**Kick-off memo: arc welding robot for a rental fleet**

A rental firm that supplies welding shops needs a floor-standing, six-axis arc welding robot, complete with wire feeder and torch. Hirers run it hard, and a crane moves it to a new site several times a year. We plan 400 a year. It is a mid-priced product, but the firm weighs repair bills as heavily as the purchase price.

Needs:

- Payload 6 kg. Reach 2,006 mm from the waist axis to the wrist centre.
- Work on tables 600 to 1,000 mm high, over at least 300° round the robot. It must weld a closed pipe seam in one run.
- At least 150°/s at the three joints that place the wrist, and 300°/s at the three that aim the torch. Repeatability ±0.1 mm.
- Gas-shielded welding at 350 A, 60% duty, with wire from 0.8 to 1.6 mm.
- No more than 400 kg complete. What is fixed to the floor fits on a 650 mm square.

It must mate with:

- the firm's control cabinet: 200 V three-phase, 4,800 W for the motors; one power and one signal lead, each ending in a size 16 B heavy-duty plug
- standard tools, by an ISO 9409-1-40-4-M6 flange.

Hard use:

- Spatter and grinding dust reach every outside surface.
- People lean on whatever sticks out. Allow 300 N by hand, at the torch nozzle and at the feeder's cable support, and a 150 N pull from a snagged torch cable.
- ISO 10218-1 applies. If a placing joint runs into the end of its travel at full speed with rated load, the arm must be stopped mechanically. The firm's fitter must then be able to put it right on site.
- Any motor, and the torch cable, must be exchangeable on site with hand tools, without taking the arm off its foot.

Processes, materials and suppliers are open.

The designer's answer:

**What the arm has to hold and survive**

1. **Load cases.** Stretched level, I estimate 33 kg of lower arm at 0.38 m from the shoulder, 36 kg of elbow and feeder at 0.88 m, 14 kg of forearm at 1.41 m, and 8 kg of wrist and payload at 1.96 m. That is 80 kg m, or 780 N m. A crash at 165°/s brings ½ × 149 kg m² × 2.88² = 618 J, over a third of it in the motor's rotor. Hands and snagged cables come on top.

**Getting 2,006 mm without a balancer**

2. **Links.** The shoulder stands 185 mm ahead of the waist, the lower arm is 760 mm, and the forearm is 1,050 mm on a 150 mm rise: 185 + 760 + √(1,050² + 150²) = 2,006 mm. Two equal links of 910 mm would reach as far, but would carry the 36 kg elbow 150 mm further out and add 53 N m at the shoulder.

3. **Height.** A welded riser of 340 mm puts the shoulder 850 mm above the floor, within the range of table heights. A taller cast base would do the same, but would fix one height for every site. The riser is a 400 mm square tube with a 9 mm wall between 20 mm plates. Two dowels locate the arm on it.

4. **Feeder on the elbow, torch cable outside.** A feeder on the floor would push wire along both links, over 2 m with its loops. From the elbow the torch cable is 1,390 mm. Led through the wrist, this 26 mm cable would need hollow reducers: the roll unit, with a 29 mm bore, is 110 mm across, while the last wrist unit is 73 mm. Outside, the cable is changed without opening the wrist.

**Torque, joint by joint**

5. **Drives.** Each figure is the lesser of motor and reducer; the roll joint is set below both.
   - Waist: 1.2 kW, 161:1 cycloidal, 730 N m rated, 2,190 peak. With about 145 kg m² stretched out, rotor included, the peak gives 15 rad/s² and full speed in 0.19 s.
   - Shoulder: 2 kW, 161:1, 1,078 N m against the 780 held. A spring balancer would be one more wearing part, so there is none. The motor's 4,500 rpm gives 168°/s.
   - Elbow: 1.2 kW, 153:1, 412 N m against about 230.
   - Roll: 400 W, a 40:68 spur pair and a hollow 51:1 strain wave unit, 38 N m.
   - Bend and twist: 100 W each, 80:1 and 50:1, 17 and 7 N m. Besides the wrist's own 1 N m, six kilograms (59 N) may hang 0.27 m from the bend axis and 0.12 m off the twist axis before rated torque is used up, without acceleration.

6. **Wrist motors in the fork.** Long shafts from the elbow would keep the two 0.9 kg motors off the forearm. They cost only 14 N m at the elbow, so they sit in the fork and drive by belts. Slotted plates tension the belts.

**Stopping a crash in 11 mm**

7. **Shoulder and elbow.** The shoulder has about 5° beyond its stop before the links meet, 11.4 mm at a 130 mm lever. Drive and gravity keep pushing: 618 J + 3,475 N m × 0.088 rad = 924 J, a mean of 81 kN. A rubber spring would peak at twice that. So a soft aluminium cup crushes at a nearly even force. It is 40 mm across with a 6.5 mm wall: 684 mm² × 108 MPa = 74 kN at yield, well above the drive's 2,695 / 0.13 = 20.7 kN. A urethane buffer inside stands 1 mm proud for slow touches. The elbow's cups have 2.5 mm walls.

8. **Waist.** A steel finger, 14 × 28 mm, meets a block on the base. The drive's 9.8 kN × 40 mm = 392 N m makes its surface yield at the root, but does not fold it: that takes 28 × 14² / 4 × 345 MPa = 473 N m. In a crash it bends at an estimated 30 kN. Block and finger are replaceable, the base is not, so the finger is the weak member.

**Keeping cables alive**

9. **Harnesses.** Three harnesses plug together in the turret's cable box and under the elbow hood, so each is renewed alone. The base harness rolls in a U on an acetal liner. The wrist harness twists over 600 mm along the hollow roll axis. A spring balancer on a cranked tube holds up the torch cable. The torch is insulated from the arm.

**Making 400 a year**

- **Sand castings:** base and turret in grey iron; lower arm, elbow, forearm tube, fork and wrist body in A356, heat-treated. Patterns suit this volume and these hollow shapes. They ask for draft, typically 1.5°, and 3 mm of stock on most machined faces.
- **Gravity die casting:** the wrist covers, two per robot.
- **Injection moulding:** turret cover and elbow hood, PC-ABS V0 with 3 mm walls.
- **Laser-cut sheet and plate:** lids, brackets, feeder boom and riser plates.
- **Turned or milled:** shafts in C45, hardened and ground; crush cups in 1050-H14, with one of each lot of bar crushed as proof.
- **Hobbed:** the roll gears, in 42CrMo4.
- **Bought:** motors with brakes and encoders, reducers, bearings, seals, belts, feeder, gas valve, torch with shock sensor, cable balancer.

**Assembly and service**

1. Weld, face and anchor the riser.
2. Fit the waist motor on its plate, then the reducer, from below into the turret. Bolt on the base and set all this on the riser's dowels.
3. Add the stops, shoulder reducer, lower arm and shoulder motor.
4. Build the elbow with its reducers, bolt it on, and add its motors.
5. Add forearm tube, fork and wrist.
6. Lay the harnesses, then fit the wrist motors and belts.
7. Close the covers; mount feeder, hanger and torch.
8. Set each axis to zero with a 5 mm gauge.

In service the waist motor lifts out upward once the turret cover and battery board are off. The other motors come out from outside or from under the wrist covers. Crushed cups come off with a 5 mm key.

**Check against the brief**

- Payload 6 kg: met within the levers in decision 5.
- Reach: met, 2,006 mm; 1,988 mm at table height 600.
- Swing: 340° as drawn, met if the longer waist stop leaves 300°. Closed seam: met, the last axis turns ±360°.
- Speeds: met, 165, 165 and 175°/s; 350, 340 and 520°/s.
- Repeatability: to be tested.
- Welding: the feeder takes the wire sizes and the torch is rated 350 A. The 60% duty is to be tested, with the heating of the welding cables, which carry 270 A in 70 mm² to the feeder and in 50 mm² to the torch.
- Mass: met, 355 kg by estimate. Floor plate: met, 580 mm square.
- Supply: 200 V met. The motors' ratings add up to 5.0 kW, so the average over a real duty is to be tested against 4,800 W.
- Cabinet plugs: met, two size 16 B sockets on the base. Tool flange: met, a 50 mm pilot, with four M6 and a 6 mm dowel hole on a 40 mm circle.
- Crane: four M12 eyebolt threads in the foot; the lift is to be tested.
- Spatter and dust: covers, gaskets and sleeving are provided; to be tested. The arm harness still loops outside at shoulder and elbow.
- 300 N on the cable support: met, 300 N × 334 mm / 960 mm³ = 104 MPa in the boom, whose 6061-T6 yields at about 240.
- 300 N on the nozzle: missed at the wrist. The S355 bracket bears it, with 106 N m / 542 mm³ = 196 MPa across the sensor's screws, but the last bearing would see 135 N m against 41 allowed. The sensor gives way at about 50 N, for 10° only. One on the twist axis that lets bracket and torch break away, on a tether, must replace it: the bearing then sees 50 / 300 × 135 = 23 N m, but the torch has to be reseated after a knock. On the torch's own axis it wouldn't yield to a push toward its seat, which passes the bearing at some 0.17 m: 300 N would bring 51 N m. The new sensor's height, which can move the torch, and the route of its signal pair are to be worked out.
- 150 N cable snag: met by the S355 tube, at 201 MPa. The bought balancer is made for 1 kg of cable, so its cord and sling are to be tested.
- Crash: missed on site repair. The stops should hold, which is to be tested with the rest of ISO 10218-1, but I estimate that shoulder and elbow reducers are loaded beyond their shock ratings, and the waist reducer's bearing beyond its tilting moment. They and their screws need inspection afterwards, and the axes need zeroing. A fitter can't mend a reducer on site, so all three stops must yield over a longer way, at less force; how long is to be worked out, and it costs travel at the ends.
- Exchange on site: missed until the arm can be locked, since a joint's brake comes off with its motor. A makeshift prop can slip and drop the arm on the fitter, so bolt-on locking bars for shoulder and elbow, adjustable to the pose in which a motor fails, must come with the robot. With 300 N leaned on the wrist they must hold at least 780 + 300 × 1.96 = 1,368 N m and 230 + 300 × 1.20 = 590 N m. Where they bolt on is to be worked out: the turret's free threads are only M5, and the elbow's M6. For the torch cable, exchange isn't shown: it unscrews at the feeder, but the 47 mm boot there can't pass the bracket's 36 mm hole, so the cable must part from the torch at its other, 35 mm boot. That joint is to be worked out.
- Cost: not costed. Price and repair bills, which weigh equally with the firm, are to be worked out before release.

Other trade-offs: the torch cable wears faster in programs that live at the ends of roll and twist; its life there is to be tested. The torch can meet the fork when the wrist is bent far over. This stays open: the bend axis's limits, now ±140°, must be narrowed until the torch clears the fork at every twist, and the angle is to be worked out. The waist motor plate's press fit needs closer control than ordinary turning.

**To be done next**

The new sensor, stops, locking bars and torch cable joint, and the bend axis's narrower limits, aren't yet in the model that follows; all must be put in and tested before its release.

design.py (build123d, millimetres) builds the pieces and their assembly, and ends with product, the parts list, where each made piece names the folder of its shop programs. Its other words: bodies: what moves as one, the first standing still; joins: how the copies of a body hold; joints: a tree, each at 0 in the pose drawn; couples: gears, screws, belts and cables; cables: drawn only; order: each copy with the way it comes from, and how far; show: about six seconds of the product at work; stands: false if it is held, hung or bolted down; mounted: what a wall, door or bench holds; yearly: how many are made in a year; spec: the ratings, loads, sizes and flows of such a product; drives: what moves each axis; tools: tool points with their payload; harnesses: wires and cables with their ends, holds and runs, cut to length. Part 1 of 5:

FILE: design.py
"""Six-axis arc welding robot, long-arm 6 kg type, on its riser, with wire feeder and torch."""

import math
from typing import NamedTuple

from build123d import *


# ---------------------------------------------------------------- axes

RISER_HEIGHT = 340
SHOULDER_AHEAD, SHOULDER_HEIGHT = 185, 510
LOWER_ARM = 760
ELBOW_RISE = 150
FOREARM = 1050
HAND = 100
REDUCER_FACE = 45  # both joint faces of the lower arm, left of the centre plane

# Angles count from lower arm upright, forearm level and wrist straight.
POSE = {"J1": 45, "J2": 31, "J3": 14.5, "J4": -15, "J5": 50, "J6": 125}
LIMITS = {"J1": (-170, 170), "J2": (-100, 155), "J3": (-160, 83), "J4": (-180, 180), "J5": (-140, 140), "J6": (-360, 360)}
OVERRUN = {"J2": 0.25, "J3": 1}  # from the ends of the range to the buffers

FEEDER_TILT, BOOM_HEIGHT = 9, 246

FLOOR = Rot(0, 0, -POSE["J1"])
BASE = FLOOR * Pos(0, 0, RISER_HEIGHT)
TURRET = BASE * Rot(0, 0, POSE["J1"])
ARM = TURRET * Pos(SHOULDER_AHEAD, 0, SHOULDER_HEIGHT) * Rot(0, POSE["J2"], 0)
ELBOW = ARM * Pos(0, 0, LOWER_ARM) * Rot(0, POSE["J3"], 0)
NOSE = ELBOW * Pos(0, 0, ELBOW_RISE)
TUBE = NOSE * Rot(POSE["J4"], 0, 0)
FORK = TUBE * Pos(FOREARM, 0, 0)
WRIST = FORK * Rot(0, POSE["J5"], 0)
TOOL = WRIST * Pos(HAND, 0, 0) * Rot(POSE["J6"], 0, 0)
BOOM = ELBOW * Pos(0, 0, BOOM_HEIGHT) * Rot(0, -FEEDER_TILT, 0)

# ---------------------------------------------------------------- standards and features

PITCH = {3: 0.5, 4: 0.7, 5: 0.8, 6: 1, 8: 1.25, 10: 1.5, 12: 1.75, 16: 2, 20: 2.5}  # ISO 261
CLEARANCE = {3: 3.4, 4: 4.5, 5: 5.5, 6: 6.6, 8: 9, 10: 11, 12: 13.5, 16: 18, 20: 24}  # ISO 273
HEAD = {3: 5.5, 4: 7, 5: 8.5, 6: 10, 8: 13, 10: 16, 12: 18, 16: 24}  # ISO 4762
KEY = {3: 2.5, 4: 3, 5: 4, 6: 5, 8: 6, 10: 8, 12: 10, 16: 14}
WASHER = {5: (10, 5.3, 1), 6: (12, 6.4, 1.6), 10: (20, 10.5, 2), 12: (24, 13, 2.5)}  # ISO 7089
FEATHER = {8: (3, 5.2), 14: (5, 9), 24: (8, 15)}  # DIN 6885, by shaft: the key's width, and its top from the axis
KEY_PLAY = 0.2  # over a key's top
ZERO = 5  # each joint has a slot or a hole of this size in both its links; a gauge enters both when the axis stands at zero
DRAFT = 1.5
STOCK = 3  # on the machined faces of castings
SLIP = 0.04  # comes off every pilot
LEAD_IN = 0.5
JOURNAL = {6: 6.004, 8: 8.005, 25: 25.01, 70: 70.01}  # k5: inner rings are pressed on; outer rings slide into H7 seats, between shoulders
CLIP_SCREW = 5
SHELL_WALL = 3  # of the moulded covers
SHUT_OFF = 3  # degrees that a moulded cover's open edges lean, where the mould's halves shut on each other
ENTRY, ENTRY_WALL, ENTRY_AXIS = (26, 23), SHELL_WALL, 10.5  # a cover's notch for a square split grommet: width and depth, the wall, the cable above the rim
RING_CORD, RING_GROOVE = 2, (1.6, 2.8)  # O-ring cord; depth and width of its groove

# Screws are class 12.9. Set screws, and screws in shafts, reducers and motors, go in with medium thread locker.
# The aluminium links are A356-T6, and the screws that join them are class 10.9, with captive hardened washers.
# Liquid gasket closes the reducers' faces, the J4 motor's flange, the trunnion and the covers; its film is left out

WAYS = {
    "+X": ((0, 1, 0), (1, 0, 0)), "-X": ((0, -1, 0), (-1, 0, 0)),
    "+Y": ((1, 0, 0), (0, 1, 0)), "-Y": ((1, 0, 0), (0, -1, 0)),
    "+Z": ((1, 0, 0), (0, 0, 1)), "-Z": ((1, 0, 0), (0, 0, -1)),
}
MIDDLE = [(0, 0)]
CUT = Mode.SUBTRACT


def facing(way, x=0, y=0, z=0):
    """The plane through a point that looks along an axis."""
    return Plane((x, y, z), *WAYS[way])


def polar(radius, angle):
    return radius * math.cos(math.radians(angle)), radius * math.sin(math.radians(angle))


def circle_of(count, diameter, start=0):
    return [polar(diameter / 2, start + 360 * k / count) for k in range(count)]


def corners_of(width, height):
    return [(x * width / 2, y * height / 2) for x, y in ((1, 1), (-1, 1), (-1, -1), (1, -1))]


class Holes(NamedTuple):
    """Like holes that go in at a face. kind: drill, ream, counterbore, tap (blind) or nut (tapped through)."""
    at: Plane
    spots: list
    d: float
    depth: float
    kind: str = "drill"
    fine: float = 0

    @property
    def pitch(self):
        return self.fine or PITCH[self.d]

    @property
    def drilled(self):
        return self.depth + (3 * self.pitch if self.kind == "tap" else 0)


class Seat(NamedTuple):
    """A round machined seat that goes in at a face, with a lead-in."""
    at: Plane
    d: float
    depth: float
    lead_in: float = LEAD_IN


class Pocket(NamedTuple):
    """A milled pocket with round corners."""
    at: Plane
    width: float
    height: float
    radius: float
    depth: float


class Slot(NamedTuple):
    """A slot with round ends, whose middle line runs from the plane's origin along its X."""
    at: Plane
    length: float
    width: float
    depth: float


def zero_slot(at, radius, angle, length, depth=3):
    """A zero mark that runs out over the edge of a round face."""
    return Slot(Plane(at.location * Rot(0, 0, angle) * Pos(radius, 0)), length, ZERO, depth)


def entry_notch(at):
    """The notch for a grommet; at stands on a cover's rim, in its outer face, with X pointing out."""
    prism(oblong(-ENTRY_WALL - 6, 6, -ENTRY[0] / 2, ENTRY[0] / 2), 0, ENTRY[1], at, taper=SHUT_OFF)


def rounded(corners):
    """A polygon of (x, y, corner radius)."""
    points, arcs = [Vector(x, y) for x, y, _ in corners], []
    for k, (point, (_, _, radius)) in enumerate(zip(points, corners)):
        back, on = (points[k - 1] - point).normalized(), (points[(k + 1) % len(points)] - point).normalized()
        half = math.radians(back.get_angle(on)) / 2
        leg, inward = radius / math.tan(half), (back + on).normalized() * (radius / math.sin(half) - radius)
        arcs.append(Edge.make_three_point_arc(point + back * leg, point + inward, point + on * leg))
    face = Face(Wire([edge for a, b in zip(arcs, arcs[1:] + arcs[:1]) for edge in (a, Edge.make_line(a @ 1, b @ 0))]))
    return face if face.normal_at().Z > 0 else -face


def polygon(points):
    with BuildSketch() as sketch:
        Polygon(*points, align=None)
    face = sketch.face()
    return face if face.normal_at().Z > 0 else -face


def oblong(x0, x1, y0, y1, radius=0):
    with BuildSketch() as sketch:
        with Locations(((x0 + x1) / 2, (y0 + y1) / 2)):
            RectangleRounded(x1 - x0, y1 - y0, radius) if radius else Rectangle(x1 - x0, y1 - y0)
    return sketch.face()


def centred(width, height, radius=0):
    return oblong(-width / 2, width / 2, -height / 2, height / 2, radius)


def circles(d, spots=MIDDLE, bore=0):
    with BuildSketch() as sketch:
        with Locations(*spots):
            Circle(d / 2)
            if bore:
                Circle(bore / 2, mode=CUT)
    return sketch.sketch


def slot_outline(slot):
    with BuildSketch() as sketch:
        with Locations((slot.length / 2, 0)):
            SlotCenterToCenter(slot.length, slot.width)
    return sketch.face()


def hexagon(flats):
    return polygon(circle_of(6, flats / math.cos(math.radians(30))))


def prism(sketch, z0, z1, at=Plane.XY, mode=Mode.ADD, taper=0):
    """Extrudes a sketch from one height to another along the plane's normal."""
    extrude(at.offset(z0) * sketch, abs(z1 - z0), dir=at.z_dir * math.copysign(1, z1 - z0), taper=taper, mode=mode)


def rod(d, z0, z1, at=Plane.XY, mode=Mode.ADD, spots=MIDDLE, bore=0):
    prism(circles(d, spots, bore), z0, z1, at, mode)


def turned(points, at=Plane.XY, mode=Mode.ADD):
    """Revolves an outline of (diameter, height) about the plane's normal."""
    revolve(at.location * (Plane.XZ * polygon([(d / 2, z) for d, z in points])), Axis(at.origin, at.z_dir), mode=mode)


def machine(*features):
    """Cuts holes, seats, pockets and slots."""
    for f in features:
        if isinstance(f, Seat):
            mouth = [(f.d, -f.lead_in), (f.d + 2 * f.lead_in, 0)] if f.lead_in else [(f.d, 0)]
            turned([(0, 0), (0, -f.depth), (f.d, -f.depth), *mouth], f.at, CUT)
        elif isinstance(f, Pocket):
            prism(centred(f.width, f.height, f.radius), -f.depth, 0, f.at, CUT)
        elif isinstance(f, Slot):
            prism(slot_outline(f), -f.depth, 2, f.at, CUT)
        else:
            rod(f.d, -f.depth, 0, f.at, CUT, f.spots)
            if f.kind == "tap":
                rod(f.d - f.pitch, -f.drilled, 0, f.at, CUT, f.spots)


def face_off(at, d, stock=3 * STOCK):
    """Takes the casting's stock off a face."""
    rod(d, 0, stock, at, CUT)


def o_ring_groove(d, z):
    rod(d + 2, z - RING_GROOVE[1] / 2, z + RING_GROOVE[1] / 2, mode=CUT, bore=d - 2 * RING_GROOVE[0])


def keyway(shaft, z0, z1):
    """Cuts a hub's keyway, toward +X."""
    width, top = FEATHER[shaft]
    prism(oblong(0, top + KEY_PLAY, -width / 2, width / 2), z0, z1, mode=CUT)


def rod_frames(moves):
    """Start, middle and end of each bend of a rod that sets out along X. A move is (feed, turn about the rod, bend toward Y, radius)."""
    at, frames = Location(), []
    for feed, turn, angle, radius in moves:
        frames.append([at * Pos(feed, 0) * Rot(turn, 0, 0) * Pos(0, radius) * Rot(0, 0, share * angle) * Pos(0, -radius) for share in (0, 0.5, 1)])
        at = frames[-1][-1]
    return frames


def bent_rod(section, moves):
    with BuildPart() as stock:
        with BuildLine() as path:
            last = Location()
            for (feed, _, angle, _), frames in zip(moves, rod_frames(moves)):
                if feed:
                    Line(last.position, frames[0].position)
                if angle:
                    ThreePointArc(*[frame.position for frame in frames])
                last = frames[-1]
        sweep(facing("+X") * section, path.wire())
    return stock.part


def bent(path, thickness, radius):
    """The side view of sheet bent along a middle line, with this inside radius."""
    with BuildSketch() as sketch:
        with BuildLine() as line:
            FilletPolyline(*path, radius=radius + thickness / 2)
        trace(line.edges(), line_width=thickness)
    face = sketch.sketch.clean().face()
    return face if face.normal_at().Z > 0 else -face


# ---------------------------------------------------------------- motors and reducers



class Motor(NamedTuple):
    name: str
    frame: float
    corners: float
    flange: float
    length: float
    cap: tuple
    pilot: tuple
    shaft: tuple
    circle: float
    screw: int
    torque: float
    grams: int


BIG_MOTOR = Motor("AC servo motor 200 V 2 kW, 176 frame, to 4500 rpm", 176, 226, 20, 178, (84, 39), (114.3, 6), (24, 50), 200, 12, 9.55, 16500)
MID_MOTOR = Motor("AC servo motor 200 V 1.2 kW, 130 frame, to 5000 rpm", 130, 165, 12, 152, (76, 38), (110, 6), (24, 50), 145, 8, 5.7, 8500)
ROLL_MOTOR = Motor("AC servo motor 200 V 400 W, 60 frame, to 6000 rpm", 60, 80, 6, 100, (54, 18), (50, 3), (14, 30), 70, 5, 1.27, 1500)
FLAT_MOTOR = Motor("flat AC servo motor 200 V 100 W, 60 frame, to 5000 rpm", 60, 80, 6, 72, (54, 17), (50, 3), (8, 30), 70, 4, 0.32, 900)


class Cycloid(NamedTuple):
    """Heights count from the output face, back toward the motor."""
    name: str
    ratio: int
    output: float
    body: float
    flange: float
    flange_from: float
    flange_to: float
    length: float
    motor_at: float
    wall: float  # under the motor, thick enough that its screws don't reach the grease
    case_screws: tuple  # count, circle, size
    output_screws: tuple  # circle, size, thread depth
    screw_step: float  # degrees between the output screws of a group
    cranks: float
    grams: int

    @property
    def case_spots(self):
        return circle_of(*self.case_screws[:2], 180 / self.case_screws[0])

    @property
    def output_spots(self):
        return [polar(self.output_screws[0] / 2, 60 + 120 * k + step) for k in range(3) for step in (-self.screw_step, 0, self.screw_step)]


BIG_CYCLOID = Cycloid("cycloidal reducer RV-110E-161", 161, 182, 208, 244, -30, -55, 90, -120, 28, (12, 226, 10), (145, 12, 24), 21, 92, 17400)
SMALL_CYCLOID = Cycloid("cycloidal reducer RV-40E-153", 153, 135, 160, 190, -23, -47, 74, -102, 24, (16, 175, 8), (105, 10, 20), 24, 68, 9300)
OUTPUT_PILOT = 6  # how deep an output flange sits in its link


class StrainWave(NamedTuple):
    """Heights count from the output face, back toward the input."""
    name: str
    ratio: int
    output: float
    body: float
    flange: float
    flange_from: float
    flange_to: float
    pilot: float
    case_circle: float
    output_circle: float
    output_screw: int
    bore: float
    generator: float
    grams: int

    @property
    def output_spots(self):
        return circle_of(6, self.output_circle, 30)


BEND_WAVE = StrainWave("strain wave reducer CSG-17-80-2UH", 80, 38, 63, 79, -19, -27, 48, 71, 27, 5, 10, 42, 680)
TWIST_WAVE = StrainWave("strain wave reducer CSG-14-50-2UH", 50, 31, 56, 73, -18, -25, 38, 65, 23, 4, 8, 33, 520)
WAVE_PILOT = 3


def motor_seat(motor, at, wall, thread):
    """Pilot bore and four blind tapped holes."""
    return Seat(at, motor.pilot[0], wall), Holes(at, circle_of(4, motor.circle, 45), motor.screw, thread, "tap")


def case_seat(unit, at):
    """Pilot bore and screw ring for a reducer's case; at is the face that its flange lies on."""
    size = unit.case_screws[2]
    return Seat(at, unit.body, unit.flange_to - unit.motor_at - unit.wall, 1), Holes(at, unit.case_spots, size, 2 * size + 2, "tap")


def output_seat(unit, at, wall):
    """Pilot, screw holes, spot faces and grease ports for a reducer's output; at is the face that it lies on."""
    size = unit.output_screws[1]
    back = Plane(at.origin - at.z_dir * wall, at.x_dir, -at.z_dir)
    return (
        Seat(at.offset(OUTPUT_PILOT), unit.output, OUTPUT_PILOT, 1),
        Holes(at, unit.output_spots, CLEARANCE[size], wall + 1),
        Holes(back.offset(1), unit.output_spots, WASHER[size][0] + 1, 2, "counterbore"),
        Holes(at, [polar(unit.cranks / 2, a) for a in (120, 240)], 10, wall + 1, "nut", 1),
    )


# ---------------------------------------------------------------- riser

FLOOR_PLATE, TOP_PLATE, RISER_PLATE, RISER_OPENING = 580, 445, 20, 300
COLUMN, COLUMN_WALL, COLUMN_CORNER = 400, 9, 25  # square tube
COLUMN_HEIGHT = RISER_HEIGHT - 2 * RISER_PLATE
ANCHORS = corners_of(490, 490)
FOOT_BOLTS = corners_of(350, 350)
HAND_HOLE = Seat(facing("-X", -COLUMN / 2, 0, 180), 140, COLUMN_WALL + 1, 1)  # to the J1 grease plugs under the base
RISER_THREADS = Holes(facing("+Z", z=RISER_PLATE), FOOT_BOLTS, 16, RISER_PLATE, "nut")
BIG_DOWEL, DOWEL_GRIP, DOWEL_PLAY = (12, 24), 0.03, 0.05
RISER_DOWELS = Holes(RISER_THREADS.at, [(140, 195), (140, -195)], BIG_DOWEL[0] - DOWEL_GRIP, 13, "ream")  # the foot fits one way round


def make_floor_plate():
    with BuildPart() as plate:
        with BuildSketch():
            RectangleRounded(FLOOR_PLATE, FLOOR_PLATE, 6)
            Circle(RISER_OPENING / 2, mode=CUT)
            with Locations(*ANCHORS):
                Circle(CLEARANCE[20] / 2, mode=CUT)
        extrude(amount=RISER_PLATE)
    return plate.part


def make_column():
    with BuildPart() as column:
        with BuildSketch():
            RectangleRounded(COLUMN, COLUMN, COLUMN_CORNER)
            RectangleRounded(COLUMN - 2 * COLUMN_WALL, COLUMN - 2 * COLUMN_WALL, COLUMN_CORNER - COLUMN_WALL, mode=CUT)
        extrude(amount=COLUMN_HEIGHT)
        machine(HAND_HOLE)
    return column.part


def make_top_plate():
    with BuildPart() as plate:
        with BuildSketch():
            RectangleRounded(TOP_PLATE, TOP_PLATE, 6)
            Circle(RISER_OPENING / 2, mode=CUT)
        extrude(amount=RISER_PLATE)
        machine(RISER_THREADS, RISER_DOWELS)
    return plate.part


# ---------------------------------------------------------------- base

FOOT, FOOT_HEIGHT, FOOT_CORNER = 424, 24, 36
DRUM, DRUM_TOP, DRUM_HEIGHT, DRUM_WALL = 420, 412, 220, 9
DRUM_LIP, DRUM_LIP_HEIGHT = 406, 7  # machined; it runs inside the turret's skirt
WAIST_FACE, WAIST_WALL = 85, 25  # where the J1 reducer stands
INLET_BACK, INLET_HALF, INLET_HEIGHT = -280, 118, 170
INLET_ROOM = oblong(-96, 96, -64, 64, 14)
INLET_FACE = facing("-X", INLET_BACK, 0, 86)
INLET_THREADS = Holes(INLET_FACE, [(x, y) for x in (-106, 106) for y in (-66, 0, 66)], 5, 13, "tap")
BASE_FLOOR = 20
LOOP_RADIUS, LOOP_START = 165, 132  # where the harness rolls, and the angle at which it is clipped to the floor
BASE_CLIP_THREAD = Holes(facing("-Z"), [polar(LOOP_RADIUS - 23, -LOOP_START)], CLIP_SCREW, BASE_FLOOR, "nut")
BASE_PILOT, BASE_HOLES, BASE_SPOTFACES, BASE_PORTS = output_seat(BIG_CYCLOID, facing("+Z", z=WAIST_FACE), WAIST_WALL)
FOOT_SPOTFACES = Holes(facing("+Z", z=FOOT_HEIGHT), FOOT_BOLTS, 34, 2, "counterbore")
FOOT_HOLES = Holes(facing("-Z"), FOOT_BOLTS, CLEARANCE[16], FOOT_HEIGHT)
FOOT_DOWELS = Holes(facing("-Z"), RISER_DOWELS.spots, BIG_DOWEL[0] + DOWEL_PLAY, 13, "ream")
FOOT_EDGE, FOOT_EDGE_HALF = FOOT / 2 - 2, 95  # the milled reference edge at the front
LIFTING_THREADS = Holes(facing("-Z"), corners_of(390, 292), 12, FOOT_HEIGHT, "nut")  # for four DIN 580 eyebolts, taken out once the arm stands
LIFTING_SEATS = Holes(FOOT_SPOTFACES.at, LIFTING_THREADS.spots, 30, 1, "counterbore")
BASE_EARTH_SEAT = Holes(facing("+Z", z=BASE_FLOOR), [polar(138, 152)], 20, 1, "counterbore")
BASE_EARTH_THREAD = Holes(facing("-Z"), [(x, -y) for x, y in BASE_EARTH_SEAT.spots], 5, BASE_FLOOR, "nut")
SITE_EARTH_SEAT = Holes(facing("+Z", z=INLET_HEIGHT), [(-255, 70)], 20, 1, "counterbore")
SITE_EARTH_THREAD = Holes(SITE_EARTH_SEAT.at.offset(-1), SITE_EARTH_SEAT.spots, 6, 19, "nut")
LINER, LINER_SHEET, LINER_ENDS = (368, 230), 2, (-150, 122)  # the harness glides on it
LINER_SCREWS = [polar(125, angle) for angle in (LINER_ENDS[0] + 6, LINER_ENDS[1] - 6)]
LINER_THREADS = Holes(facing("-Z"), [(x, -y) for x, y in LINER_SCREWS], 5, BASE_FLOOR, "nut")
STOP_BLOCK, STOP_CORNER = (42, 28, 37), 3.5
STOP_FACE = facing("+X", 199, 0, 200)
STOP_POCKET = Pocket(STOP_FACE.offset(8), STOP_BLOCK[0] + 0.1, STOP_BLOCK[1] + 0.1, 3.2, 8)  # its sides take the blow
STOP_THREADS = Holes(STOP_FACE, [(-10.5, 0), (10.5, 0)], 10, 15, "nut")
CAM_THREADS = [Holes(Plane(Rot(0, 0, angle) * STOP_POCKET.at.location), [(-10, 0), (10, 0)], 6, 11, "tap") for angle in (-50, -20, 20, 50)]  # for the cams of a zone switch
WAIST_ZERO = 45
BASE_ZERO = zero_slot(facing("+Z", z=DRUM_HEIGHT), 196, WAIST_ZERO, 12)


def base_casting():
    with BuildPart() as base:
        turned([(0, -STOCK), (DRUM, -STOCK), (DRUM_TOP, DRUM_HEIGHT + STOCK), (0, DRUM_HEIGHT + STOCK)])
        prism(oblong(INLET_BACK - 5.5, -120, -INLET_HALF, INLET_HALF, 6), -STOCK, INLET_HEIGHT, taper=1.2)
        fillet(base.edges(Select.NEW).filter_by_position(Axis.Z, 1, DRUM_HEIGHT), 5)
        prism(oblong(-FOOT / 2, FOOT / 2, -FOOT / 2, FOOT / 2, FOOT_CORNER), -STOCK, FOOT_HEIGHT, taper=DRAFT)
    return base.part


def base_room():
    """The ring-shaped room in which the harness rolls, and the connector room behind it."""
    inside, top = DRUM - 2 * DRUM_WALL, DRUM_HEIGHT + STOCK + 1
    lip, band = WAIST_FACE + OUTPUT_PILOT + STOCK, STOP_FACE.origin.X - STOP_THREADS.depth + 1
    with BuildPart() as room:
        turned([(0, WAIST_FACE + STOCK), (174, WAIST_FACE + STOCK), (176, lip), (204, lip), (210, BASE_FLOOR + 8), (226, BASE_FLOOR),
                (inside - 14, BASE_FLOOR), (inside, BASE_FLOOR + 7), (DRUM_TOP - 2 * DRUM_WALL, top), (0, top)])
        prism(INLET_ROOM, -125, 9, INLET_FACE)
        wall = Plane.XZ * polygon([(band, top), (band, 184), (DRUM / 2, 126), (DRUM / 2, top)])
        revolve(Rot(0, 0, -58) * wall, Axis.Z, 116, mode=CUT)  # more wall behind the stop block and the cams
    return room.part


def base_underside():
    """The pocket for the heads of the J1 screws."""
    top = WAIST_FACE - WAIST_WALL - 1
    with BuildPart() as pocket:
        turned([(0, -STOCK - 1), (184, -STOCK - 1), (180, top - 4), (172, top), (0, top)])
    return pocket.part


def make_base():
    with BuildPart() as base:
        add(base_casting())
        add(base_room(), mode=CUT)
        add(base_underside(), mode=CUT)
        face_off(facing("-Z"), 700)
        face_off(facing("+Z", z=DRUM_HEIGHT), 430)
        rod(DRUM, DRUM_HEIGHT - DRUM_LIP_HEIGHT, DRUM_HEIGHT, mode=CUT, bore=DRUM_LIP)
        face_off(BASE_PILOT.at, 220)
        face_off(INLET_FACE, 320)
        machine(BASE_PILOT, BASE_HOLES, BASE_SPOTFACES, BASE_PORTS, BASE_CLIP_THREAD, FOOT_SPOTFACES, FOOT_HOLES, FOOT_DOWELS, INLET_THREADS)
        machine(LIFTING_SEATS, LIFTING_THREADS, BASE_EARTH_SEAT, BASE_EARTH_THREAD, SITE_EARTH_SEAT, SITE_EARTH_THREAD, LINER_THREADS)
        machine(STOP_POCKET, STOP_THREADS, *CAM_THREADS, BASE_ZERO)
        prism(oblong(FOOT_EDGE, FOOT, -FOOT_EDGE_HALF - 10, FOOT_EDGE_HALF + 10, 10), 0, FOOT_HEIGHT, mode=CUT)
    return base.part


def make_base_liner():
    with BuildPart() as liner:
        with BuildSketch():
            add(circles(LINER[0], bore=LINER[1]))
            add(polygon([(0, 0), *[polar(LINER[0], angle) for angle in LINER_ENDS]]), mode=CUT)
            add(circles(CLEARANCE[5], LINER_SCREWS), mode=CUT)
        extrude(amount=LINER_SHEET)
    return liner.part


INLET_PLATE = 5
INLET_SOCKETS = [(-45, 0), (45, 0)]
INLET_WINDOW, INLET_SCREWS = (36, 86), corners_of(32, 103)  # cut-out for a size 16 B bulkhead housing
SOCKET_THREADS = Holes(facing("+Z", z=INLET_PLATE), [(x + u, y + v) for x, y in INLET_SOCKETS for u, v in INLET_SCREWS], 4, INLET_PLATE, "nut")


def make_connector_plate():
    with BuildPart() as plate:
        with BuildSketch():
            RectangleRounded(228, 156, 6)
            with Locations(*INLET_SOCKETS):
                RectangleRounded(*INLET_WINDOW, 2, mode=CUT)
            with Locations(*INLET_THREADS.spots):
                Circle(CLEARANCE[5] / 2, mode=CUT)
        extrude(amount=INLET_PLATE)
        machine(SOCKET_THREADS)
    return plate.part


STOP_PAD = (25, 20, 5)  # urethane, one on each side of the block
STOP_BLOCK_HOLES = Holes(facing("+Z", z=STOP_BLOCK[2]), STOP_THREADS.spots, CLEARANCE[STOP_THREADS.d], STOP_BLOCK[2])
STOP_BLOCK_SINKS = STOP_BLOCK_HOLES._replace(d=17, depth=10.5, kind="counterbore")


def make_stop_block():
    with BuildPart() as block:
        with BuildSketch():
            RectangleRounded(*STOP_BLOCK[:2], STOP_CORNER)
        extrude(amount=STOP_BLOCK[2])
        machine(STOP_BLOCK_HOLES, STOP_BLOCK_SINKS)
    return block.part


# ---------------------------------------------------------------- turret

DISC, DISC_UNDER, DISC_RIM, DISC_CROWN = 430, 223, 235, 250
# The disc's skirt hangs over the base's lip as a labyrinth. Both are cut in one set-up with their reducer seats: 2 mm apart sideways, 3 mm in height
SKIRT_EDGE, SKIRT_BORE, DISC_FACED = 216, DRUM_LIP + 4, 356
WAIST_HUB, WAIST_SEAT = 256, WAIST_FACE - BIG_CYCLOID.flange_to
WAIST_MOTOR = WAIST_FACE - BIG_CYCLOID.motor_at
RING, RING_RECESS, RING_NEAR, RING_FAR = 274, 240, -150, 26
SHOULDER = facing("+Y", SHOULDER_AHEAD, 0, SHOULDER_HEIGHT)
ARM_LUG, ARM_LUG_ANGLE = 50, -sum(LIMITS["J2"]) / 2  # the lower arm's stop lug stands upright in the middle of J2's range
SHOULDER_SEAT, SHOULDER_MOTOR = REDUCER_FACE + BIG_CYCLOID.flange_to, REDUCER_FACE + BIG_CYCLOID.motor_at
TURRET_WALL = 11
PEDESTAL_BLEND = 12
PEDESTAL = [  # height; the right flank's rear corner (x, y), its knee (x, y); the front; the left flank
    (228, -180, -48, -64, -96, 194, 78),
    (297, -136, -68, -12, -121, 231, 52),
    (366, -90, -86, 38, -141, 266, 27),
    (435, -45, -97, 76, -147, 297, 23),
    (504, -30, -101, 96, -146, 311, 23),
    (578, -31, -102, 100, -146, 288, 23),
]
MOTOR_WELL = rounded([(74, -72, 22), (74, 72, 20), (42, 72, 4), (36, 96, 8), (-36, 96, 8), (-42, 72, 4), (-74, 72, 20), (-74, -72, 22)])
WELL_BACK = -90  # with the cover and the battery board off, the J1 motor lifts, moves back to here and passes the shoulder ring
LUG_BACK, LUG_TOP, LUG_HALF = -216, 309, 57
LUG_ROOT, LUG_ROOT_TOP = oblong(-170, -96, -52, 52, 10), 264  # a pad inside, through which the lug's riser feeds the J1 hub
# The right flank rises beside the ring as an upright cheek. Left of it a cover closes the motor well and the cable box, which is cast on the disc
CHEEK, CHEEK_LEAN, WELL_FRONT = -72, 0.6, 74
BOX_FLOOR, BOX_TOP, BOX_SIDE, BOX_WALL = 238, 330, 204, 8  # the lower arm clears the cover and its screws while it crushes the rear J2 cup
BOX_PLAN = [(-110, 0, 12), (108, 0, 12), (104, 182, 20), (65, BOX_SIDE, 20), (-65, BOX_SIDE, 30), (-106, 182, 20)]
LOOP_SLOT, LOOP_SLOT_END = oblong(-88, 24, 128, 186, 18), 210
BOARD, BOARD_SPACER = (84, 76), 8
BOARD_HOLES = corners_of(BOARD[0] - 9, BOARD[1] - 9)

WAIST_PILOT = Seat(facing("-Z", z=WAIST_SEAT), BIG_CYCLOID.body, WAIST_MOTOR - WAIST_SEAT, 1)
WAIST_THREADS = case_seat(BIG_CYCLOID, WAIST_PILOT.at)[1]
PLATE_THREADS = Holes(facing("-Z", z=WAIST_MOTOR), corners_of(174, 44), 8, 18, "tap")
SHOULDER_SHROUD = Seat(SHOULDER.offset(RING_FAR), BIG_CYCLOID.flange + 6, RING_FAR - SHOULDER_SEAT, 0)
SHOULDER_PILOT, SHOULDER_THREADS = case_seat(BIG_CYCLOID, SHOULDER.offset(SHOULDER_SEAT))
SHOULDER_MOTOR_FACE = facing("-Y", SHOULDER_AHEAD, SHOULDER_MOTOR, SHOULDER_HEIGHT)
SHOULDER_FLOOR = Seat(SHOULDER_MOTOR_FACE.offset(STOCK + 1), BIG_MOTOR.corners + 4, STOCK + 1, 0)
SHOULDER_MOTOR_PILOT, SHOULDER_MOTOR_THREADS = motor_seat(BIG_MOTOR, SHOULDER_MOTOR_FACE, BIG_CYCLOID.wall, 18)
SHOULDER_PORT = Holes(SHOULDER_MOTOR_FACE, [(0, 97)], 10, BIG_CYCLOID.wall, "nut", 1)  # J2 grease inlet
DOG_FACE = facing("-X", LUG_BACK, 0, 278)
# The dowels of the J1 and J2 stops are pressed into the steel and slide into the iron, which so has no hoop stress
STOP_DOWEL, STOP_DOWEL_PROUD = (16, 40), 24
DOG_THREADS = Holes(DOG_FACE, [(0, -13), (0, 13)], 12, 23, "tap")
LUG_DOWELS = Holes(DOG_FACE, [(-33, 0), (33, 0)], STOP_DOWEL[0] + DOWEL_PLAY, STOP_DOWEL_PROUD + 1, "ream")
STOP_SEAT, STOP_SEAT_SIZE, STOP_SEAT_WALL = SHOULDER.offset(40), (-66, 66, 130, 170), 34  # of the J2 stop
# Haunches beside the ring and a pad inside spread a crash from that seat into ring and flank
STOP_SEAT_HAUNCH, STOP_SEAT_BACKING = [(-104, 56, 14), (104, 56, 14), (60, 166, 14), (-60, 166, 14)], oblong(-84, 84, 90, 192, 14)
STOP_SEAT_THREADS = Holes(STOP_SEAT, [(-12.5, 150), (12.5, 150)], 12, STOP_SEAT_WALL, "nut")
STOP_SEAT_DOWELS = LUG_DOWELS._replace(at=STOP_SEAT, spots=[(-40, 150), (40, 150)])
TURRET_ZEROS = zero_slot(facing("-Z", z=SKIRT_EDGE), 203, -WAIST_ZERO, 13, 4), zero_slot(SHOULDER.offset(RING_FAR), 122, ARM_LUG_ANGLE - 90, 16)
FLANK_SEATS = [Holes(facing("-Y", y=y), [(x, z)], 10, 8, "counterbore") for x, y, z in ((-44, -110, 376), (-44, -114, 336), (-101, -87, 278))]
FLANK_THREADS = [Holes(seat.at.offset(-seat.depth), seat.spots, 5, 17, "nut") for seat in FLANK_SEATS]  # for the user's fittings
BOX_THREADS = Holes(facing("+Z", z=BOX_TOP), [(-99, 83), (-58, 193), (68, 189), (96, 112)], 5, 13, "tap")
BOX_EXIT = Seat(facing("+Y", 32, BOX_SIDE, 292), 44, BOX_WALL)  # the arm harness's plugs pass it
FLOOR_CLIP_THREAD = Holes(facing("+Z", z=BOX_FLOOR), [(50, 130)], CLIP_SCREW, 20, "nut")
LOOP_THREADS = Holes(FLOOR_CLIP_THREAD.at, [(-22, 115), (4, 115)], 6, 13, "tap")
BOARD_POSTS = Holes(Plane((10, CHEEK - 2, 432), (0, 0, 1), (0, 1, 0)), BOARD_HOLES, 3, 6, "tap")
BOARD_SPOTS = Holes(BOARD_POSTS.at.offset(5), BOARD_HOLES, 9, 5, "counterbore")


def pedestal(wall=0):
    """The body that flows from the disc up to the shoulder ring; with a wall, the room inside it."""
    sections, edge = [], 9 - wall / 3
    for z, back_x, back_y, knee_x, knee_y, front, left in PEDESTAL:
        back, front, left = back_x + 1.3 * wall, front - 1.2 * wall, left - wall
        sections.append(Plane.XY.offset(z) * rounded([
            (back + 4, back_y + wall, edge), (knee_x, knee_y + wall, 90 - wall), (front - 6, knee_y + wall, edge + 5),
            (front, -wall, 60), (front - 0.06 * left, left, edge), (back + 0.06 * left, left, edge), (back, -wall, 40)]))
    with BuildPart() as body:
        loft(sections)
    return body.part


def box_outline(inset=0):
    with BuildSketch() as sketch:
        add(rounded(BOX_PLAN))
        if inset:
            offset(amount=-inset)
    return sketch.face()


def crown():
    """The disc's conical top, and the pedestal that blends into it."""
    slope, wide, under = (DISC_CROWN - DISC_RIM) / (DISC - 170), DISC + 120, DISC_UNDER + 1
    with BuildPart() as top:
        turned([(0, under), (wide, under), (wide, DISC_RIM - slope * (wide - DISC)), (0, DISC_RIM + slope * DISC)])
        add(pedestal())
        fillet(top.edges(Select.NEW), PEDESTAL_BLEND)
        fillet(top.edges().group_by(Axis.Z)[-1], 5)
        turned([(DISC, DISC_UNDER), (wide + 2, DISC_UNDER), (wide + 2, 275), (DISC + 60, 275), (DISC - 5, DISC_RIM + 1), (DISC, DISC_RIM - 2)], mode=CUT)
    return top.part


def shoulder_ring():
    with BuildPart() as ring:
        turned([(0, RING_NEAR), (RING - 8, RING_NEAR), (RING, 0), (RING - 2, RING_FAR), (0, RING_FAR)], SHOULDER)
        fillet(ring.edges().filter_by(GeomType.CIRCLE).sort_by(Axis.Y)[0], 3)
    return ring.part


def turret_casting():
    with BuildPart() as turret:
        turned([(0, WAIST_SEAT - STOCK), (WAIST_HUB, WAIST_SEAT - STOCK), (WAIST_HUB, 210), (WAIST_HUB + 18, 218),
                (DISC_FACED - 8, DISC_UNDER - STOCK), (SKIRT_BORE - 2 * STOCK, DISC_UNDER - STOCK), (SKIRT_BORE - 2 * STOCK, SKIRT_EDGE - STOCK),
                (DISC, SKIRT_EDGE - STOCK), (DISC, DISC_UNDER + 1), (0, DISC_UNDER + 1)])
        add(crown())
        add(shoulder_ring())
        with BuildPart():  # the pad for the rating plate
            add(Pos(0, -2.5) * pedestal())
            prism(oblong(-52, -14, 285, 385, 8), 0, 140, facing("-Y"), Mode.INTERSECT)
        lug = oblong(LUG_BACK - STOCK, -120, DISC_UNDER + 4, LUG_TOP, 4)
        for side in (-LUG_HALF, LUG_HALF):
            prism(lug, 0, side, facing("-Y"), taper=DRAFT)
        prism(oblong(*STOP_SEAT_SIZE, 14), -20, STOCK, STOP_SEAT, taper=DRAFT)
        with BuildPart():
            prism(rounded(STOP_SEAT_HAUNCH), -20, -STOCK, STOP_SEAT, taper=20)
            turned([(0, -20), (RING - 19, -20), (RING - 18, 0), (0, 0)], STOP_SEAT, CUT)
        prism(box_outline(), DISC_UNDER + 4, BOX_TOP)
    return turret.part


def cheek_plane(gap=0):
    """The cheek's left face, which leans as the cover's draft does."""
    return Plane((0, CHEEK + gap, BOX_TOP), (1, 0, 0), (0, *polar(1, -CHEEK_LEAN)))


def well_front(gap=0):
    """Where the cover's opening ends in the left flank; its Z points to the back."""
    return Plane((WELL_FRONT - gap, 0, BOX_TOP), z_dir=Vector(-1, 0, 0).rotate(Axis.Y, -SHUT_OFF))


def turret_room():
    """The J1 reducer's bore, the motor well, the cable box and the hollow of the pedestal."""
    with BuildPart() as room:
        add(pedestal(TURRET_WALL))
        prism(oblong(-300, 400, -200, 200), BOX_FLOOR, PEDESTAL[-1][0] - TURRET_WALL, mode=Mode.INTERSECT)
        prism(STOP_SEAT_BACKING, -STOP_SEAT_WALL, 0, STOP_SEAT, CUT)
        rod(14, -70, 10, BOARD_POSTS.at, CUT, BOARD_HOLES)
        prism(LUG_ROOT, BOX_FLOOR, LUG_ROOT_TOP, mode=CUT)
        prism(box_outline(BOX_WALL) - circles(16, BOX_THREADS.spots), BOX_FLOOR, BOX_TOP + 1)
        prism(LOOP_SLOT, LOOP_SLOT_END, BOX_FLOOR)
        prism(MOTOR_WELL, WAIST_SEAT, BOX_TOP + 1)
        prism(oblong(WELL_BACK, 0, CHEEK, 72, 22), BOX_FLOOR, BOX_TOP + 1)
        with BuildPart():
            prism(oblong(-130, WELL_FRONT, CHEEK - 1, 60), BOX_TOP, 600)
            split(bisect_by=cheek_plane())
            split(bisect_by=well_front())
        rod(RING + 3, -200, 200, SHOULDER, CUT)
        rod(BIG_CYCLOID.body - 2 * STOCK, WAIST_SEAT - STOCK - 1, WAIST_MOTOR - STOCK)
    return room.part


def turret_recess():
    """The J2 motor's recess, with a cable way down into the pedestal."""
    floor, roof = SHOULDER_MOTOR - STOCK, SHOULDER_MOTOR + BIG_CYCLOID.wall + STOCK
    with BuildPart() as recess:
        turned([(0, RING_NEAR - 1), (RING_RECESS + 2, RING_NEAR - 1), (RING_RECESS - 2, floor - 3), (RING_RECESS - 8, floor),
                (BIG_MOTOR.pilot[0] - 2 * STOCK, floor), (BIG_MOTOR.pilot[0] - 2 * STOCK, roof),
                (BIG_CYCLOID.body - 2 * STOCK, roof), (BIG_CYCLOID.body - 2 * STOCK, SHOULDER_SEAT + STOCK),
                (BIG_CYCLOID.flange, SHOULDER_SEAT + STOCK), (BIG_CYCLOID.flange, RING_FAR + 1), (0, RING_FAR + 1)], SHOULDER)
        prism(oblong(SHOULDER_AHEAD - 45, SHOULDER_AHEAD + 25, -122, -84, 14), 350, 410)
    return recess.part


def make_turret():
    with BuildPart() as turret:
        add(turret_casting())
        add(turret_room(), mode=CUT)
        add(turret_recess(), mode=CUT)
        face_off(WAIST_PILOT.at, 270)
        rod(SKIRT_BORE, SKIRT_EDGE - 2 * STOCK, DISC_UNDER, mode=CUT, bore=DISC_FACED)
        rod(DISC + 2, SKIRT_EDGE - 2 * STOCK, SKIRT_EDGE, mode=CUT, bore=DISC_FACED)
        face_off(DOG_FACE, 170)
        prism(oblong(*STOP_SEAT_SIZE), 0, STOCK, STOP_SEAT, CUT)
        machine(WAIST_PILOT, WAIST_THREADS, PLATE_THREADS, SHOULDER_SHROUD, SHOULDER_PILOT, SHOULDER_THREADS, SHOULDER_FLOOR,
                SHOULDER_MOTOR_PILOT, SHOULDER_MOTOR_THREADS, SHOULDER_PORT, DOG_THREADS, BOX_THREADS, LOOP_THREADS, FLOOR_CLIP_THREAD)
        machine(LUG_DOWELS, STOP_SEAT_THREADS, STOP_SEAT_DOWELS, *TURRET_ZEROS, *FLANK_SEATS, *FLANK_THREADS, BOX_EXIT, BOARD_SPOTS, BOARD_POSTS)
    return turret.part


PLATE_THICKNESS, PLATE_GROOVE = BIG_CYCLOID.wall, 13
PLATE_TOP = facing("+Z", z=PLATE_THICKNESS)
WAIST_MOTOR_THREADS = Holes(PLATE_TOP, circle_of(4, MID_MOTOR.circle, 45), MID_MOTOR.screw, 15, "tap")
PLATE_HOLES = Holes(facing("-Z"), PLATE_THREADS.spots, CLEARANCE[8], PLATE_THICKNESS)
PLATE_SINKS = PLATE_HOLES._replace(d=15, depth=10, kind="counterbore")
PLATE_PORTS = Holes(PLATE_TOP, [(-25, 84), (25, 84)], 10, PLATE_THICKNESS, "nut", 1)


def sleeve(outside, inside):
    """The outline of a turned piece from its outer and inner steps, each (diameter, from, to), with lead-ins on all proud edges."""
    return edged(outside, 1) + (edged(inside, -1)[::-1] if inside else [(0, outside[-1][2]), (0, outside[0][1])])


def edged(steps, side, lead_in=0.4):
    points = []
    for k, (d, z0, z1) in enumerate(steps):
        proud_start = k == 0 or side * (d - steps[k - 1][0]) > 4 * lead_in
        proud_end = k == len(steps) - 1 or side * (d - steps[k + 1][0]) > 4 * lead_in
        c = min(lead_in, (z1 - z0) / 4)
        blend = k > 0 and abs(d - steps[k - 1][0]) < lead_in
        points += [(d - 2 * side * c, z0), (d, z0 + c)] if proud_start else [(d, z0 + lead_in * blend)]
        points += [(d, z1 - c), (d - 2 * side * c, z1)] if proud_end else [(d, z1)]
    return points


# The plate goes chilled into the reducer's own bore, a light press fit that keeps the input gear on the reducer's axis
MOTOR_PLATE = [(BIG_CYCLOID.body + 0.03, 0, PLATE_THICKNESS)], [(MID_MOTOR.pilot[0], 0, PLATE_THICKNESS)]


def make_waist_motor_plate():
    with BuildPart() as plate:
        turned(sleeve(*MOTOR_PLATE))
        o_ring_groove(BIG_CYCLOID.body, PLATE_GROOVE)
        machine(WAIST_MOTOR_THREADS, PLATE_HOLES, PLATE_SINKS, PLATE_PORTS)
    return plate.part

# The dog's finger bears the drive's peak torque. In a crash at full speed it bends over the block's top edge at about 30 kN, which the base's rim bears,
# takes up the 600 J of arm and rotor in 22 mm, and is replaced.
DOG_THICKNESS, DOG_FINGER = 28, 14  # the finger
DOG_OUTLINE = [(side * x, y, r) for side in (-1, 1) for x, y, r in
               [(LUG_HALF - 4, 29, 4), (LUG_HALF - 4, -22, 4), (DOG_FINGER / 2, -30, 9), (DOG_FINGER / 2, -88, 3)][::-side]]
DOG_DOWELS = Holes(facing("-Z"), LUG_DOWELS.spots, STOP_DOWEL[0] - DOWEL_GRIP, STOP_DOWEL[1] - STOP_DOWEL_PROUD, "ream")
DOG_HOLES = Holes(facing("+Z", z=DOG_THICKNESS), DOG_THREADS.spots, CLEARANCE[DOG_THREADS.d], DOG_THICKNESS)
DOG_SINKS = DOG_HOLES._replace(d=20, depth=13, kind="counterbore")


def make_stop_dog():
    with BuildPart() as dog:
        prism(rounded(DOG_OUTLINE), 0, DOG_THICKNESS)
        machine(DOG_HOLES, DOG_SINKS, DOG_DOWELS)
    return dog.part


class Buffer(NamedTuple):
    d: float
    height: float
    stud: int
    shore: int
    cup_wall: float

    @property
    def tip(self):
        return CUP_FLOOR + self.height

    @property
    def cup(self):
        rim = self.tip - BUFFER_PROUD
        return [(CUP, 0, rim)], [(CLEARANCE[self.stud], 0, CUP_FLOOR), (CUP - 2 * self.cup_wall, CUP_FLOOR, rim)]


# Each urethane buffer of J2 and J3 stands in a crush cup of soft aluminium, and clamps its floor to the seat. A slow touch meets the buffer alone.
# In a crash the cup's wall yields at a nearly even force and stops arm, payload and rotor, with the drive still pushing. Cup and buffer are then replaced.
CUP, CUP_FLOOR, BUFFER_PROUD = 40, 2, 1
SHOULDER_BUFFER, ELBOW_BUFFER = Buffer(25, 40, 10, 95, 6.5), Buffer(30, 28, 10, 90, 2.5)


def crush_cup(buffer):
    with BuildPart() as cup:
        turned(sleeve(*buffer.cup))
    return cup.part


def make_shoulder_crush_cup():
    return crush_cup(SHOULDER_BUFFER)


def make_elbow_crush_cup():
    return crush_cup(ELBOW_BUFFER)


# The J2 stop lies under the shoulder ring, and carries a cup and a buffer at each end
BUFFER_RADIUS, SECTOR_THICKNESS, SECTOR_WIDTH = 130, 40, 50
SECTOR_END = Rot(0, 0, (LIMITS["J2"][1] - LIMITS["J2"][0]) / 2 + OVERRUN["J2"] - 90) * Pos(BUFFER_RADIUS, ARM_LUG / 2 + SHOULDER_BUFFER.tip, SECTOR_THICKNESS / 2)
SECTOR_FACE = Plane(SECTOR_END * facing("-Y").location)
SECTOR_HALF = [*[(*tuple(SECTOR_FACE.from_local_coords((side * SECTOR_WIDTH / 2, 0)))[:2], 2) for side in (-1, 1)], (62, STOP_SEAT_SIZE[3], 6)]
SECTOR_OUTLINE = [*SECTOR_HALF, *[(-x, y, r) for x, y, r in SECTOR_HALF[::-1]]]
SECTOR_THREADS = [Holes(Plane(Vector(side * SECTOR_FACE.origin.X, SECTOR_FACE.origin.Y, SECTOR_FACE.origin.Z), (0, 0, 1), (side * SECTOR_FACE.z_dir.X, SECTOR_FACE.z_dir.Y, 0)),
                        MIDDLE, SHOULDER_BUFFER.stud, 12.5, "tap") for side in (1, -1)]
SECTOR_HOLES = Holes(facing("+Z", z=SECTOR_THICKNESS), STOP_SEAT_THREADS.spots, CLEARANCE[STOP_SEAT_THREADS.d], SECTOR_THICKNESS)
SECTOR_SINKS = SECTOR_HOLES._replace(d=20, depth=19, kind="counterbore")
SECTOR_DOWELS = DOG_DOWELS._replace(spots=[(x, -y) for x, y in STOP_SEAT_DOWELS.spots])


def make_shoulder_stop():
    with BuildPart() as stop:
        prism(rounded(SECTOR_OUTLINE), 0, SECTOR_THICKNESS)
        machine(SECTOR_HOLES, SECTOR_SINKS, SECTOR_DOWELS, *SECTOR_THREADS)
    return stop.part


# ---------------------------------------------------------------- lower arm

ARM_NEAR, ARM_FAR, ARM_WALL, ARM_EDGE = 88, 192, 8, 14
ARM_MIDDLE = (ARM_NEAR + ARM_FAR) / 2
ARM_ENDS, ARM_WAIST = (103, 91), (86, 400)  # radii at J2 and J3; half width and height of the waist
ARM_CAP_FACE = ARM_FAR + 3
HUB_WALL = 22
# J1 bends the arm to and fro over the J2 hub and its stop lug: there the near wall is thicker and runs out gently, and the lug's foot is blended
ARM_ROOT_WALL, ARM_ROOT_END, ARM_ROOT_RUN_OUT, ARM_LUG_BLEND = 16, 155, 64, 8
ARM_ROOT = [(0, -ARM_ENDS[0]), (ARM_ROOT_WALL, -ARM_ENDS[0]), (ARM_ROOT_WALL, ARM_ROOT_END), (0, ARM_ROOT_END + ARM_ROOT_RUN_OUT)]
HUBS = [(BIG_CYCLOID, 0, 198, 174), (SMALL_CYCLOID, LOWER_ARM, 160, 134)]  # reducer, height, neck, opening
ARM_SEATS = [output_seat(unit, facing("-Y", 0, REDUCER_FACE, z), HUB_WALL) for unit, z, _, _ in HUBS]
CAP_THREADS = [Holes(facing("+Y", 0, ARM_CAP_FACE, z), circle_of(4, opening + 12, 45), 5, 10, "tap") for _, z, _, opening in HUBS]
LID_FACE = facing("+Y", 0, ARM_CAP_FACE, LOWER_ARM / 2)
LID, LID_WINDOW = (116, 206), (84, 174)
LID_THREADS = Holes(LID_FACE, corners_of(100, 150), 5, 14, "nut")
ARM_BOSS_FACE = facing("+Y", 0, 122, LOWER_ARM / 2)
ARM_BOSS_THREADS = Holes(ARM_BOSS_FACE, [(22, 0), (-22, -62)], CLIP_SCREW, 15, "tap")  # for the cable clip and the earth screw
ARM_BOSS_SPOTS = Holes(ARM_BOSS_FACE.offset(4), ARM_BOSS_THREADS.spots, 30, 4, "counterbore")
ARM_PADS, ARM_PAD = [(-36, 186), (-34, 586)], 54
ARM_PAD_THREADS = Holes(facing("-Y", y=ARM_NEAR - 7), [(-40, 194), (-36, 572)], 10, 16, "nut")
ARM_BUFFER_SEAT, ARM_BUFFER_ASIDE, ELBOW_LEVERS = 86, 120, (132, 100)  # front and rear buffer, below J3
ARM_BUFFER_WALL = 20  # behind each crush cup a pad runs from the near wall to the far one
ARM_BUFFER_PAD = [(0, -62), (0, 62), (-ARM_BUFFER_WALL, 20), (-ARM_BUFFER_WALL, -20)]
ARM_BUFFER_THREADS = [Holes(facing(face, side * ARM_BUFFER_SEAT, ARM_BUFFER_ASIDE, LOWER_ARM - lever), MIDDLE, ELBOW_BUFFER.stud, ARM_BUFFER_WALL, "nut")
                      for face, side, lever in zip(("+X", "-X"), (1, -1), ELBOW_LEVERS)]
ARM_BUFFER_SPOTS = [Seat(thread.at.offset(5), CUP + 2, 5, 0) for thread in ARM_BUFFER_THREADS]
ARM_BROW, BROW_HALF = [(70, 310, 4), (103, 356, 30), (103, 500, 12), (70, 526, 4)], 37  # the raised panel on the front
BROW_SEAT = Holes(facing("+X", 104, 140, 470), MIDDLE, 32, 3, "counterbore")
BROW_THREAD = Holes(BROW_SEAT.at.offset(-BROW_SEAT.depth), [(-9, 0)], CLIP_SCREW, 8, "nut")  # a clip for the user's hose
ARM_RIB_FACES = [facing("-Y", 0, REDUCER_FACE - 4, z) for z in (0, LOWER_ARM)]
ARM_ZEROS = zero_slot(ARM_RIB_FACES[0], 124, 90 - ARM_LUG_ANGLE, 28), zero_slot(ARM_RIB_FACES[1], 94, -90, 11)  # in the J2 stop lug, and in a rib under J3
ARM_LUG_CUTTER = 16  # the lug's flanks are milled with its zero mark, so that they meet the cups square and at their angle
ARM_LUG_FLANKS = [Slot(Plane(ARM_ZEROS[0].at.location * Pos(-18, side * (ARM_LUG + ARM_LUG_CUTTER) / 2)), 48, ARM_LUG_CUTTER, CUP) for side in (1, -1)]


def arm_outline(inset=0):
    """Two round ends, joined by flanks that touch both and draw in to a waist."""
    (low, high), (x, y) = [radius - inset for radius in ARM_ENDS], (ARM_WAIST[0] - inset, ARM_WAIST[1])

    def touch(radius, along):
        return polar(radius, math.degrees(math.atan2(along, x) - math.acos(radius / math.hypot(x, along))))

    (ax, ay), (bx, by) = touch(low, y), touch(high, LOWER_ARM - y)
    with BuildSketch() as sketch:
        with BuildLine():
            ThreePointArc((-ax, ay), (0, -low), (ax, ay))
            ThreePointArc((bx, LOWER_ARM - by), (0, LOWER_ARM + high), (-bx, LOWER_ARM - by))
            for side in (1, -1):
                FilletPolyline((side * ax, ay), (side * x, y), (side * bx, LOWER_ARM - by), radius=800)
        make_face()
    return sketch.face()


def arm_beam(inset=0):
    half = (ARM_FAR - ARM_NEAR) / 2 - inset
    with BuildPart() as beam:
        for side in ("-Y", "+Y"):
            with BuildPart() as flank:
                extrude(facing("-Y", y=ARM_MIDDLE) * arm_outline(inset), half, dir=facing(side).z_dir)
                draft(flank.faces().sort_by(Axis.Y)[1:-1], facing(side, y=ARM_MIDDLE), DRAFT)
        rims = beam.edges().group_by(Axis.Y)
        fillet(rims[0] + rims[-1], ARM_EDGE - inset)
    return beam.part


def lower_arm_casting():
    neck_end, boss = REDUCER_FACE - OUTPUT_PILOT - STOCK, ARM_CAP_FACE + STOCK
    with BuildPart() as arm:
        add(arm_beam())
        for _, z, neck, _ in HUBS:
            turned([(0, neck_end), (neck - 1, neck_end), (neck + 4, ARM_MIDDLE), (neck, boss), (0, boss)], facing("+Y", z=z))
        prism(oblong(-LID[0] / 2 - 1, LID[0] / 2 + 1, -LID[1] / 2 - 1, LID[1] / 2 + 1, 22), -6, STOCK, LID_FACE, taper=5)
        for x, z in ARM_PADS:
            prism(oblong(x - ARM_PAD / 2, x + ARM_PAD / 2, z - ARM_PAD / 2, z + ARM_PAD / 2, 8), -1, 7, facing("-Y", y=ARM_NEAR), taper=10)
            fillet(arm.edges(Select.NEW), 4)
        for mark, width, sunk in zip(ARM_ZEROS[::-1], (16, ARM_LUG + 2 * STOCK), (2, 6)):
            prism(oblong(-34, mark.length, -width / 2, width / 2, 4), mark.at.origin.Y - ARM_NEAR - sunk, 0, mark.at, taper=DRAFT)
        fillet(arm.edges(Select.NEW).filter_by_position(Axis.Y, ARM_NEAR - 1, ARM_MIDDLE), ARM_LUG_BLEND)  # the stop lug's foot
        for side in (-BROW_HALF, BROW_HALF):
            prism(rounded(ARM_BROW), 0, side, facing("-Y", y=ARM_MIDDLE), taper=DRAFT)
    return arm.part


def lower_arm_room():
    """The cable way from hub to hub."""
    floor, top = REDUCER_FACE + HUB_WALL + 1, ARM_CAP_FACE + STOCK + 1
    with BuildPart() as room:
        add(arm_beam(ARM_WALL))
        prism(polygon(ARM_ROOT), -ARM_ENDS[0], ARM_ENDS[0], facing("+X", y=ARM_NEAR), CUT)
        for _, z, neck, opening in HUBS:
            rod(neck + 2, ARM_FAR - 16, top, facing("+Y", z=z), CUT)
            turned([(0, floor), (opening - 2, floor), (opening, floor + 3), (opening, top), (0, top)], facing("+Y", z=z))
        prism(oblong(-LID_WINDOW[0] / 2, LID_WINDOW[0] / 2, -LID_WINDOW[1] / 2, LID_WINDOW[1] / 2, 16), -20, STOCK + 1, LID_FACE)
        for boss in ARM_BOSS_THREADS.spots:
            turned([(0, -30), (26, -30), (18, 2), (0, 2)], ARM_BOSS_FACE.shift_origin(ARM_BOSS_FACE.from_local_coords(boss)), CUT)
        prism(rounded([(x - ARM_WALL, z + math.copysign(4, ARM_WAIST[1] - z), r) for x, z, r in ARM_BROW]), ARM_WALL - BROW_HALF, BROW_HALF - ARM_WALL, facing("-Y", y=ARM_MIDDLE))
        for thread in ARM_BUFFER_THREADS:
            prism(polygon(ARM_BUFFER_PAD), ARM_NEAR - ARM_BUFFER_ASIDE, ARM_FAR - ARM_BUFFER_ASIDE, Plane(thread.at.origin, thread.at.z_dir, (0, 1, 0)), CUT)
        for z in (240, 520):  # cross ribs
            prism(oblong(-100, 100, z - 3.5, z + 3.5), 0, -26, facing("-Y", y=ARM_NEAR), CUT)
    return room.part


def make_lower_arm():
    with BuildPart() as arm:
        add(lower_arm_casting())
        add(lower_arm_room(), mode=CUT)
        for seat, threads in zip(ARM_SEATS, CAP_THREADS):
            face_off(seat[0].at, 220)
            face_off(threads.at, 220)
            machine(*seat, threads)
        face_off(LID_FACE, 260)
        machine(LID_THREADS, ARM_BOSS_SPOTS, ARM_BOSS_THREADS, ARM_PAD_THREADS, *ARM_BUFFER_SPOTS, *ARM_BUFFER_THREADS, BROW_SEAT, BROW_THREAD, *ARM_ZEROS, *ARM_LUG_FLANKS)
    return arm.part


CAP_SHEET, CAP_HOLE = 2, 44


def hub_cap(hub):
    with BuildPart() as cap:
        with BuildSketch():
            Circle(HUBS[hub][2] / 2)
            Circle(CAP_HOLE / 2, mode=CUT)
            with Locations(*CAP_THREADS[hub].spots):
                Circle(CLEARANCE[5] / 2, mode=CUT)
        extrude(amount=CAP_SHEET)
    return cap.part


def make_shoulder_cap():
    return hub_cap(0)


def make_elbow_cap():
    return hub_cap(1)


def make_arm_lid():
    with BuildPart() as lid:
        with BuildSketch():
            RectangleRounded(*LID, 21)
            with Locations(*LID_THREADS.spots):
                Circle(CLEARANCE[5] / 2, mode=CUT)
        extrude(amount=CAP_SHEET)
    return lid.part


# ---------------------------------------------------------------- elbow

BARREL, BARREL_NEAR, BARREL_FAR = 210, -70, 30
BARREL_EDGES, GEARCASE_EDGE, ELBOW_BLEND = (14, 3), 13, 18  # radii: the barrel's near and far edge, the gear case's back, and where the two meet
GEARCASE, GEARCASE_WIDE, GEARCASE_CORNER, GEARCASE_CROWN = 170, 176, 42, 3
GEARCASE_BACK, GEARCASE_FRONT = 70, 186
NOSE_START, NOSE_END, NOSE_ROOT, NOSE_NECK = 232, 299, 144, 141
ELBOW_AXIS, ROLL_AXIS = facing("+Y"), facing("+X", z=ELBOW_RISE)
ELBOW_SEAT, ELBOW_MOTOR = REDUCER_FACE + SMALL_CYCLOID.flange_to, REDUCER_FACE + SMALL_CYCLOID.motor_at
MODULE, PINION_TEETH, WHEEL_TEETH, BACKLASH = 1, 40, 68, 0.06
PINION_ASIDE = MODULE * (PINION_TEETH + WHEEL_TEETH) / 2
# The hollow size 25 strain wave unit goes in through the nose, whose bore then takes a 6014 bearing and a seal of the same diameter
ROLL_CASE, ROLL_BACK, ROLL_JOURNAL = 110, 90, 70
ROLL_SEAT, ROLL_FLANGE, ROLL_OUTPUT = 118, 138, 150
ROLL_RATIO = 51
NOSE_BEARING, NOSE_SEAL = NOSE_END - 37, NOSE_END - 9

ELBOW_SHROUD = Seat(ELBOW_AXIS.offset(BARREL_FAR + 1), SMALL_CYCLOID.flange + 4, BARREL_FAR + 1 - ELBOW_SEAT, 0)
ELBOW_PILOT, ELBOW_THREADS = case_seat(SMALL_CYCLOID, ELBOW_AXIS.offset(ELBOW_SEAT))
ELBOW_MOTOR_FACE = facing("-Y", y=ELBOW_MOTOR)
ELBOW_POCKET = Pocket(facing("-Y", y=BARREL_NEAR - 1), 136, 136, 28, ELBOW_MOTOR - BARREL_NEAR + 1)
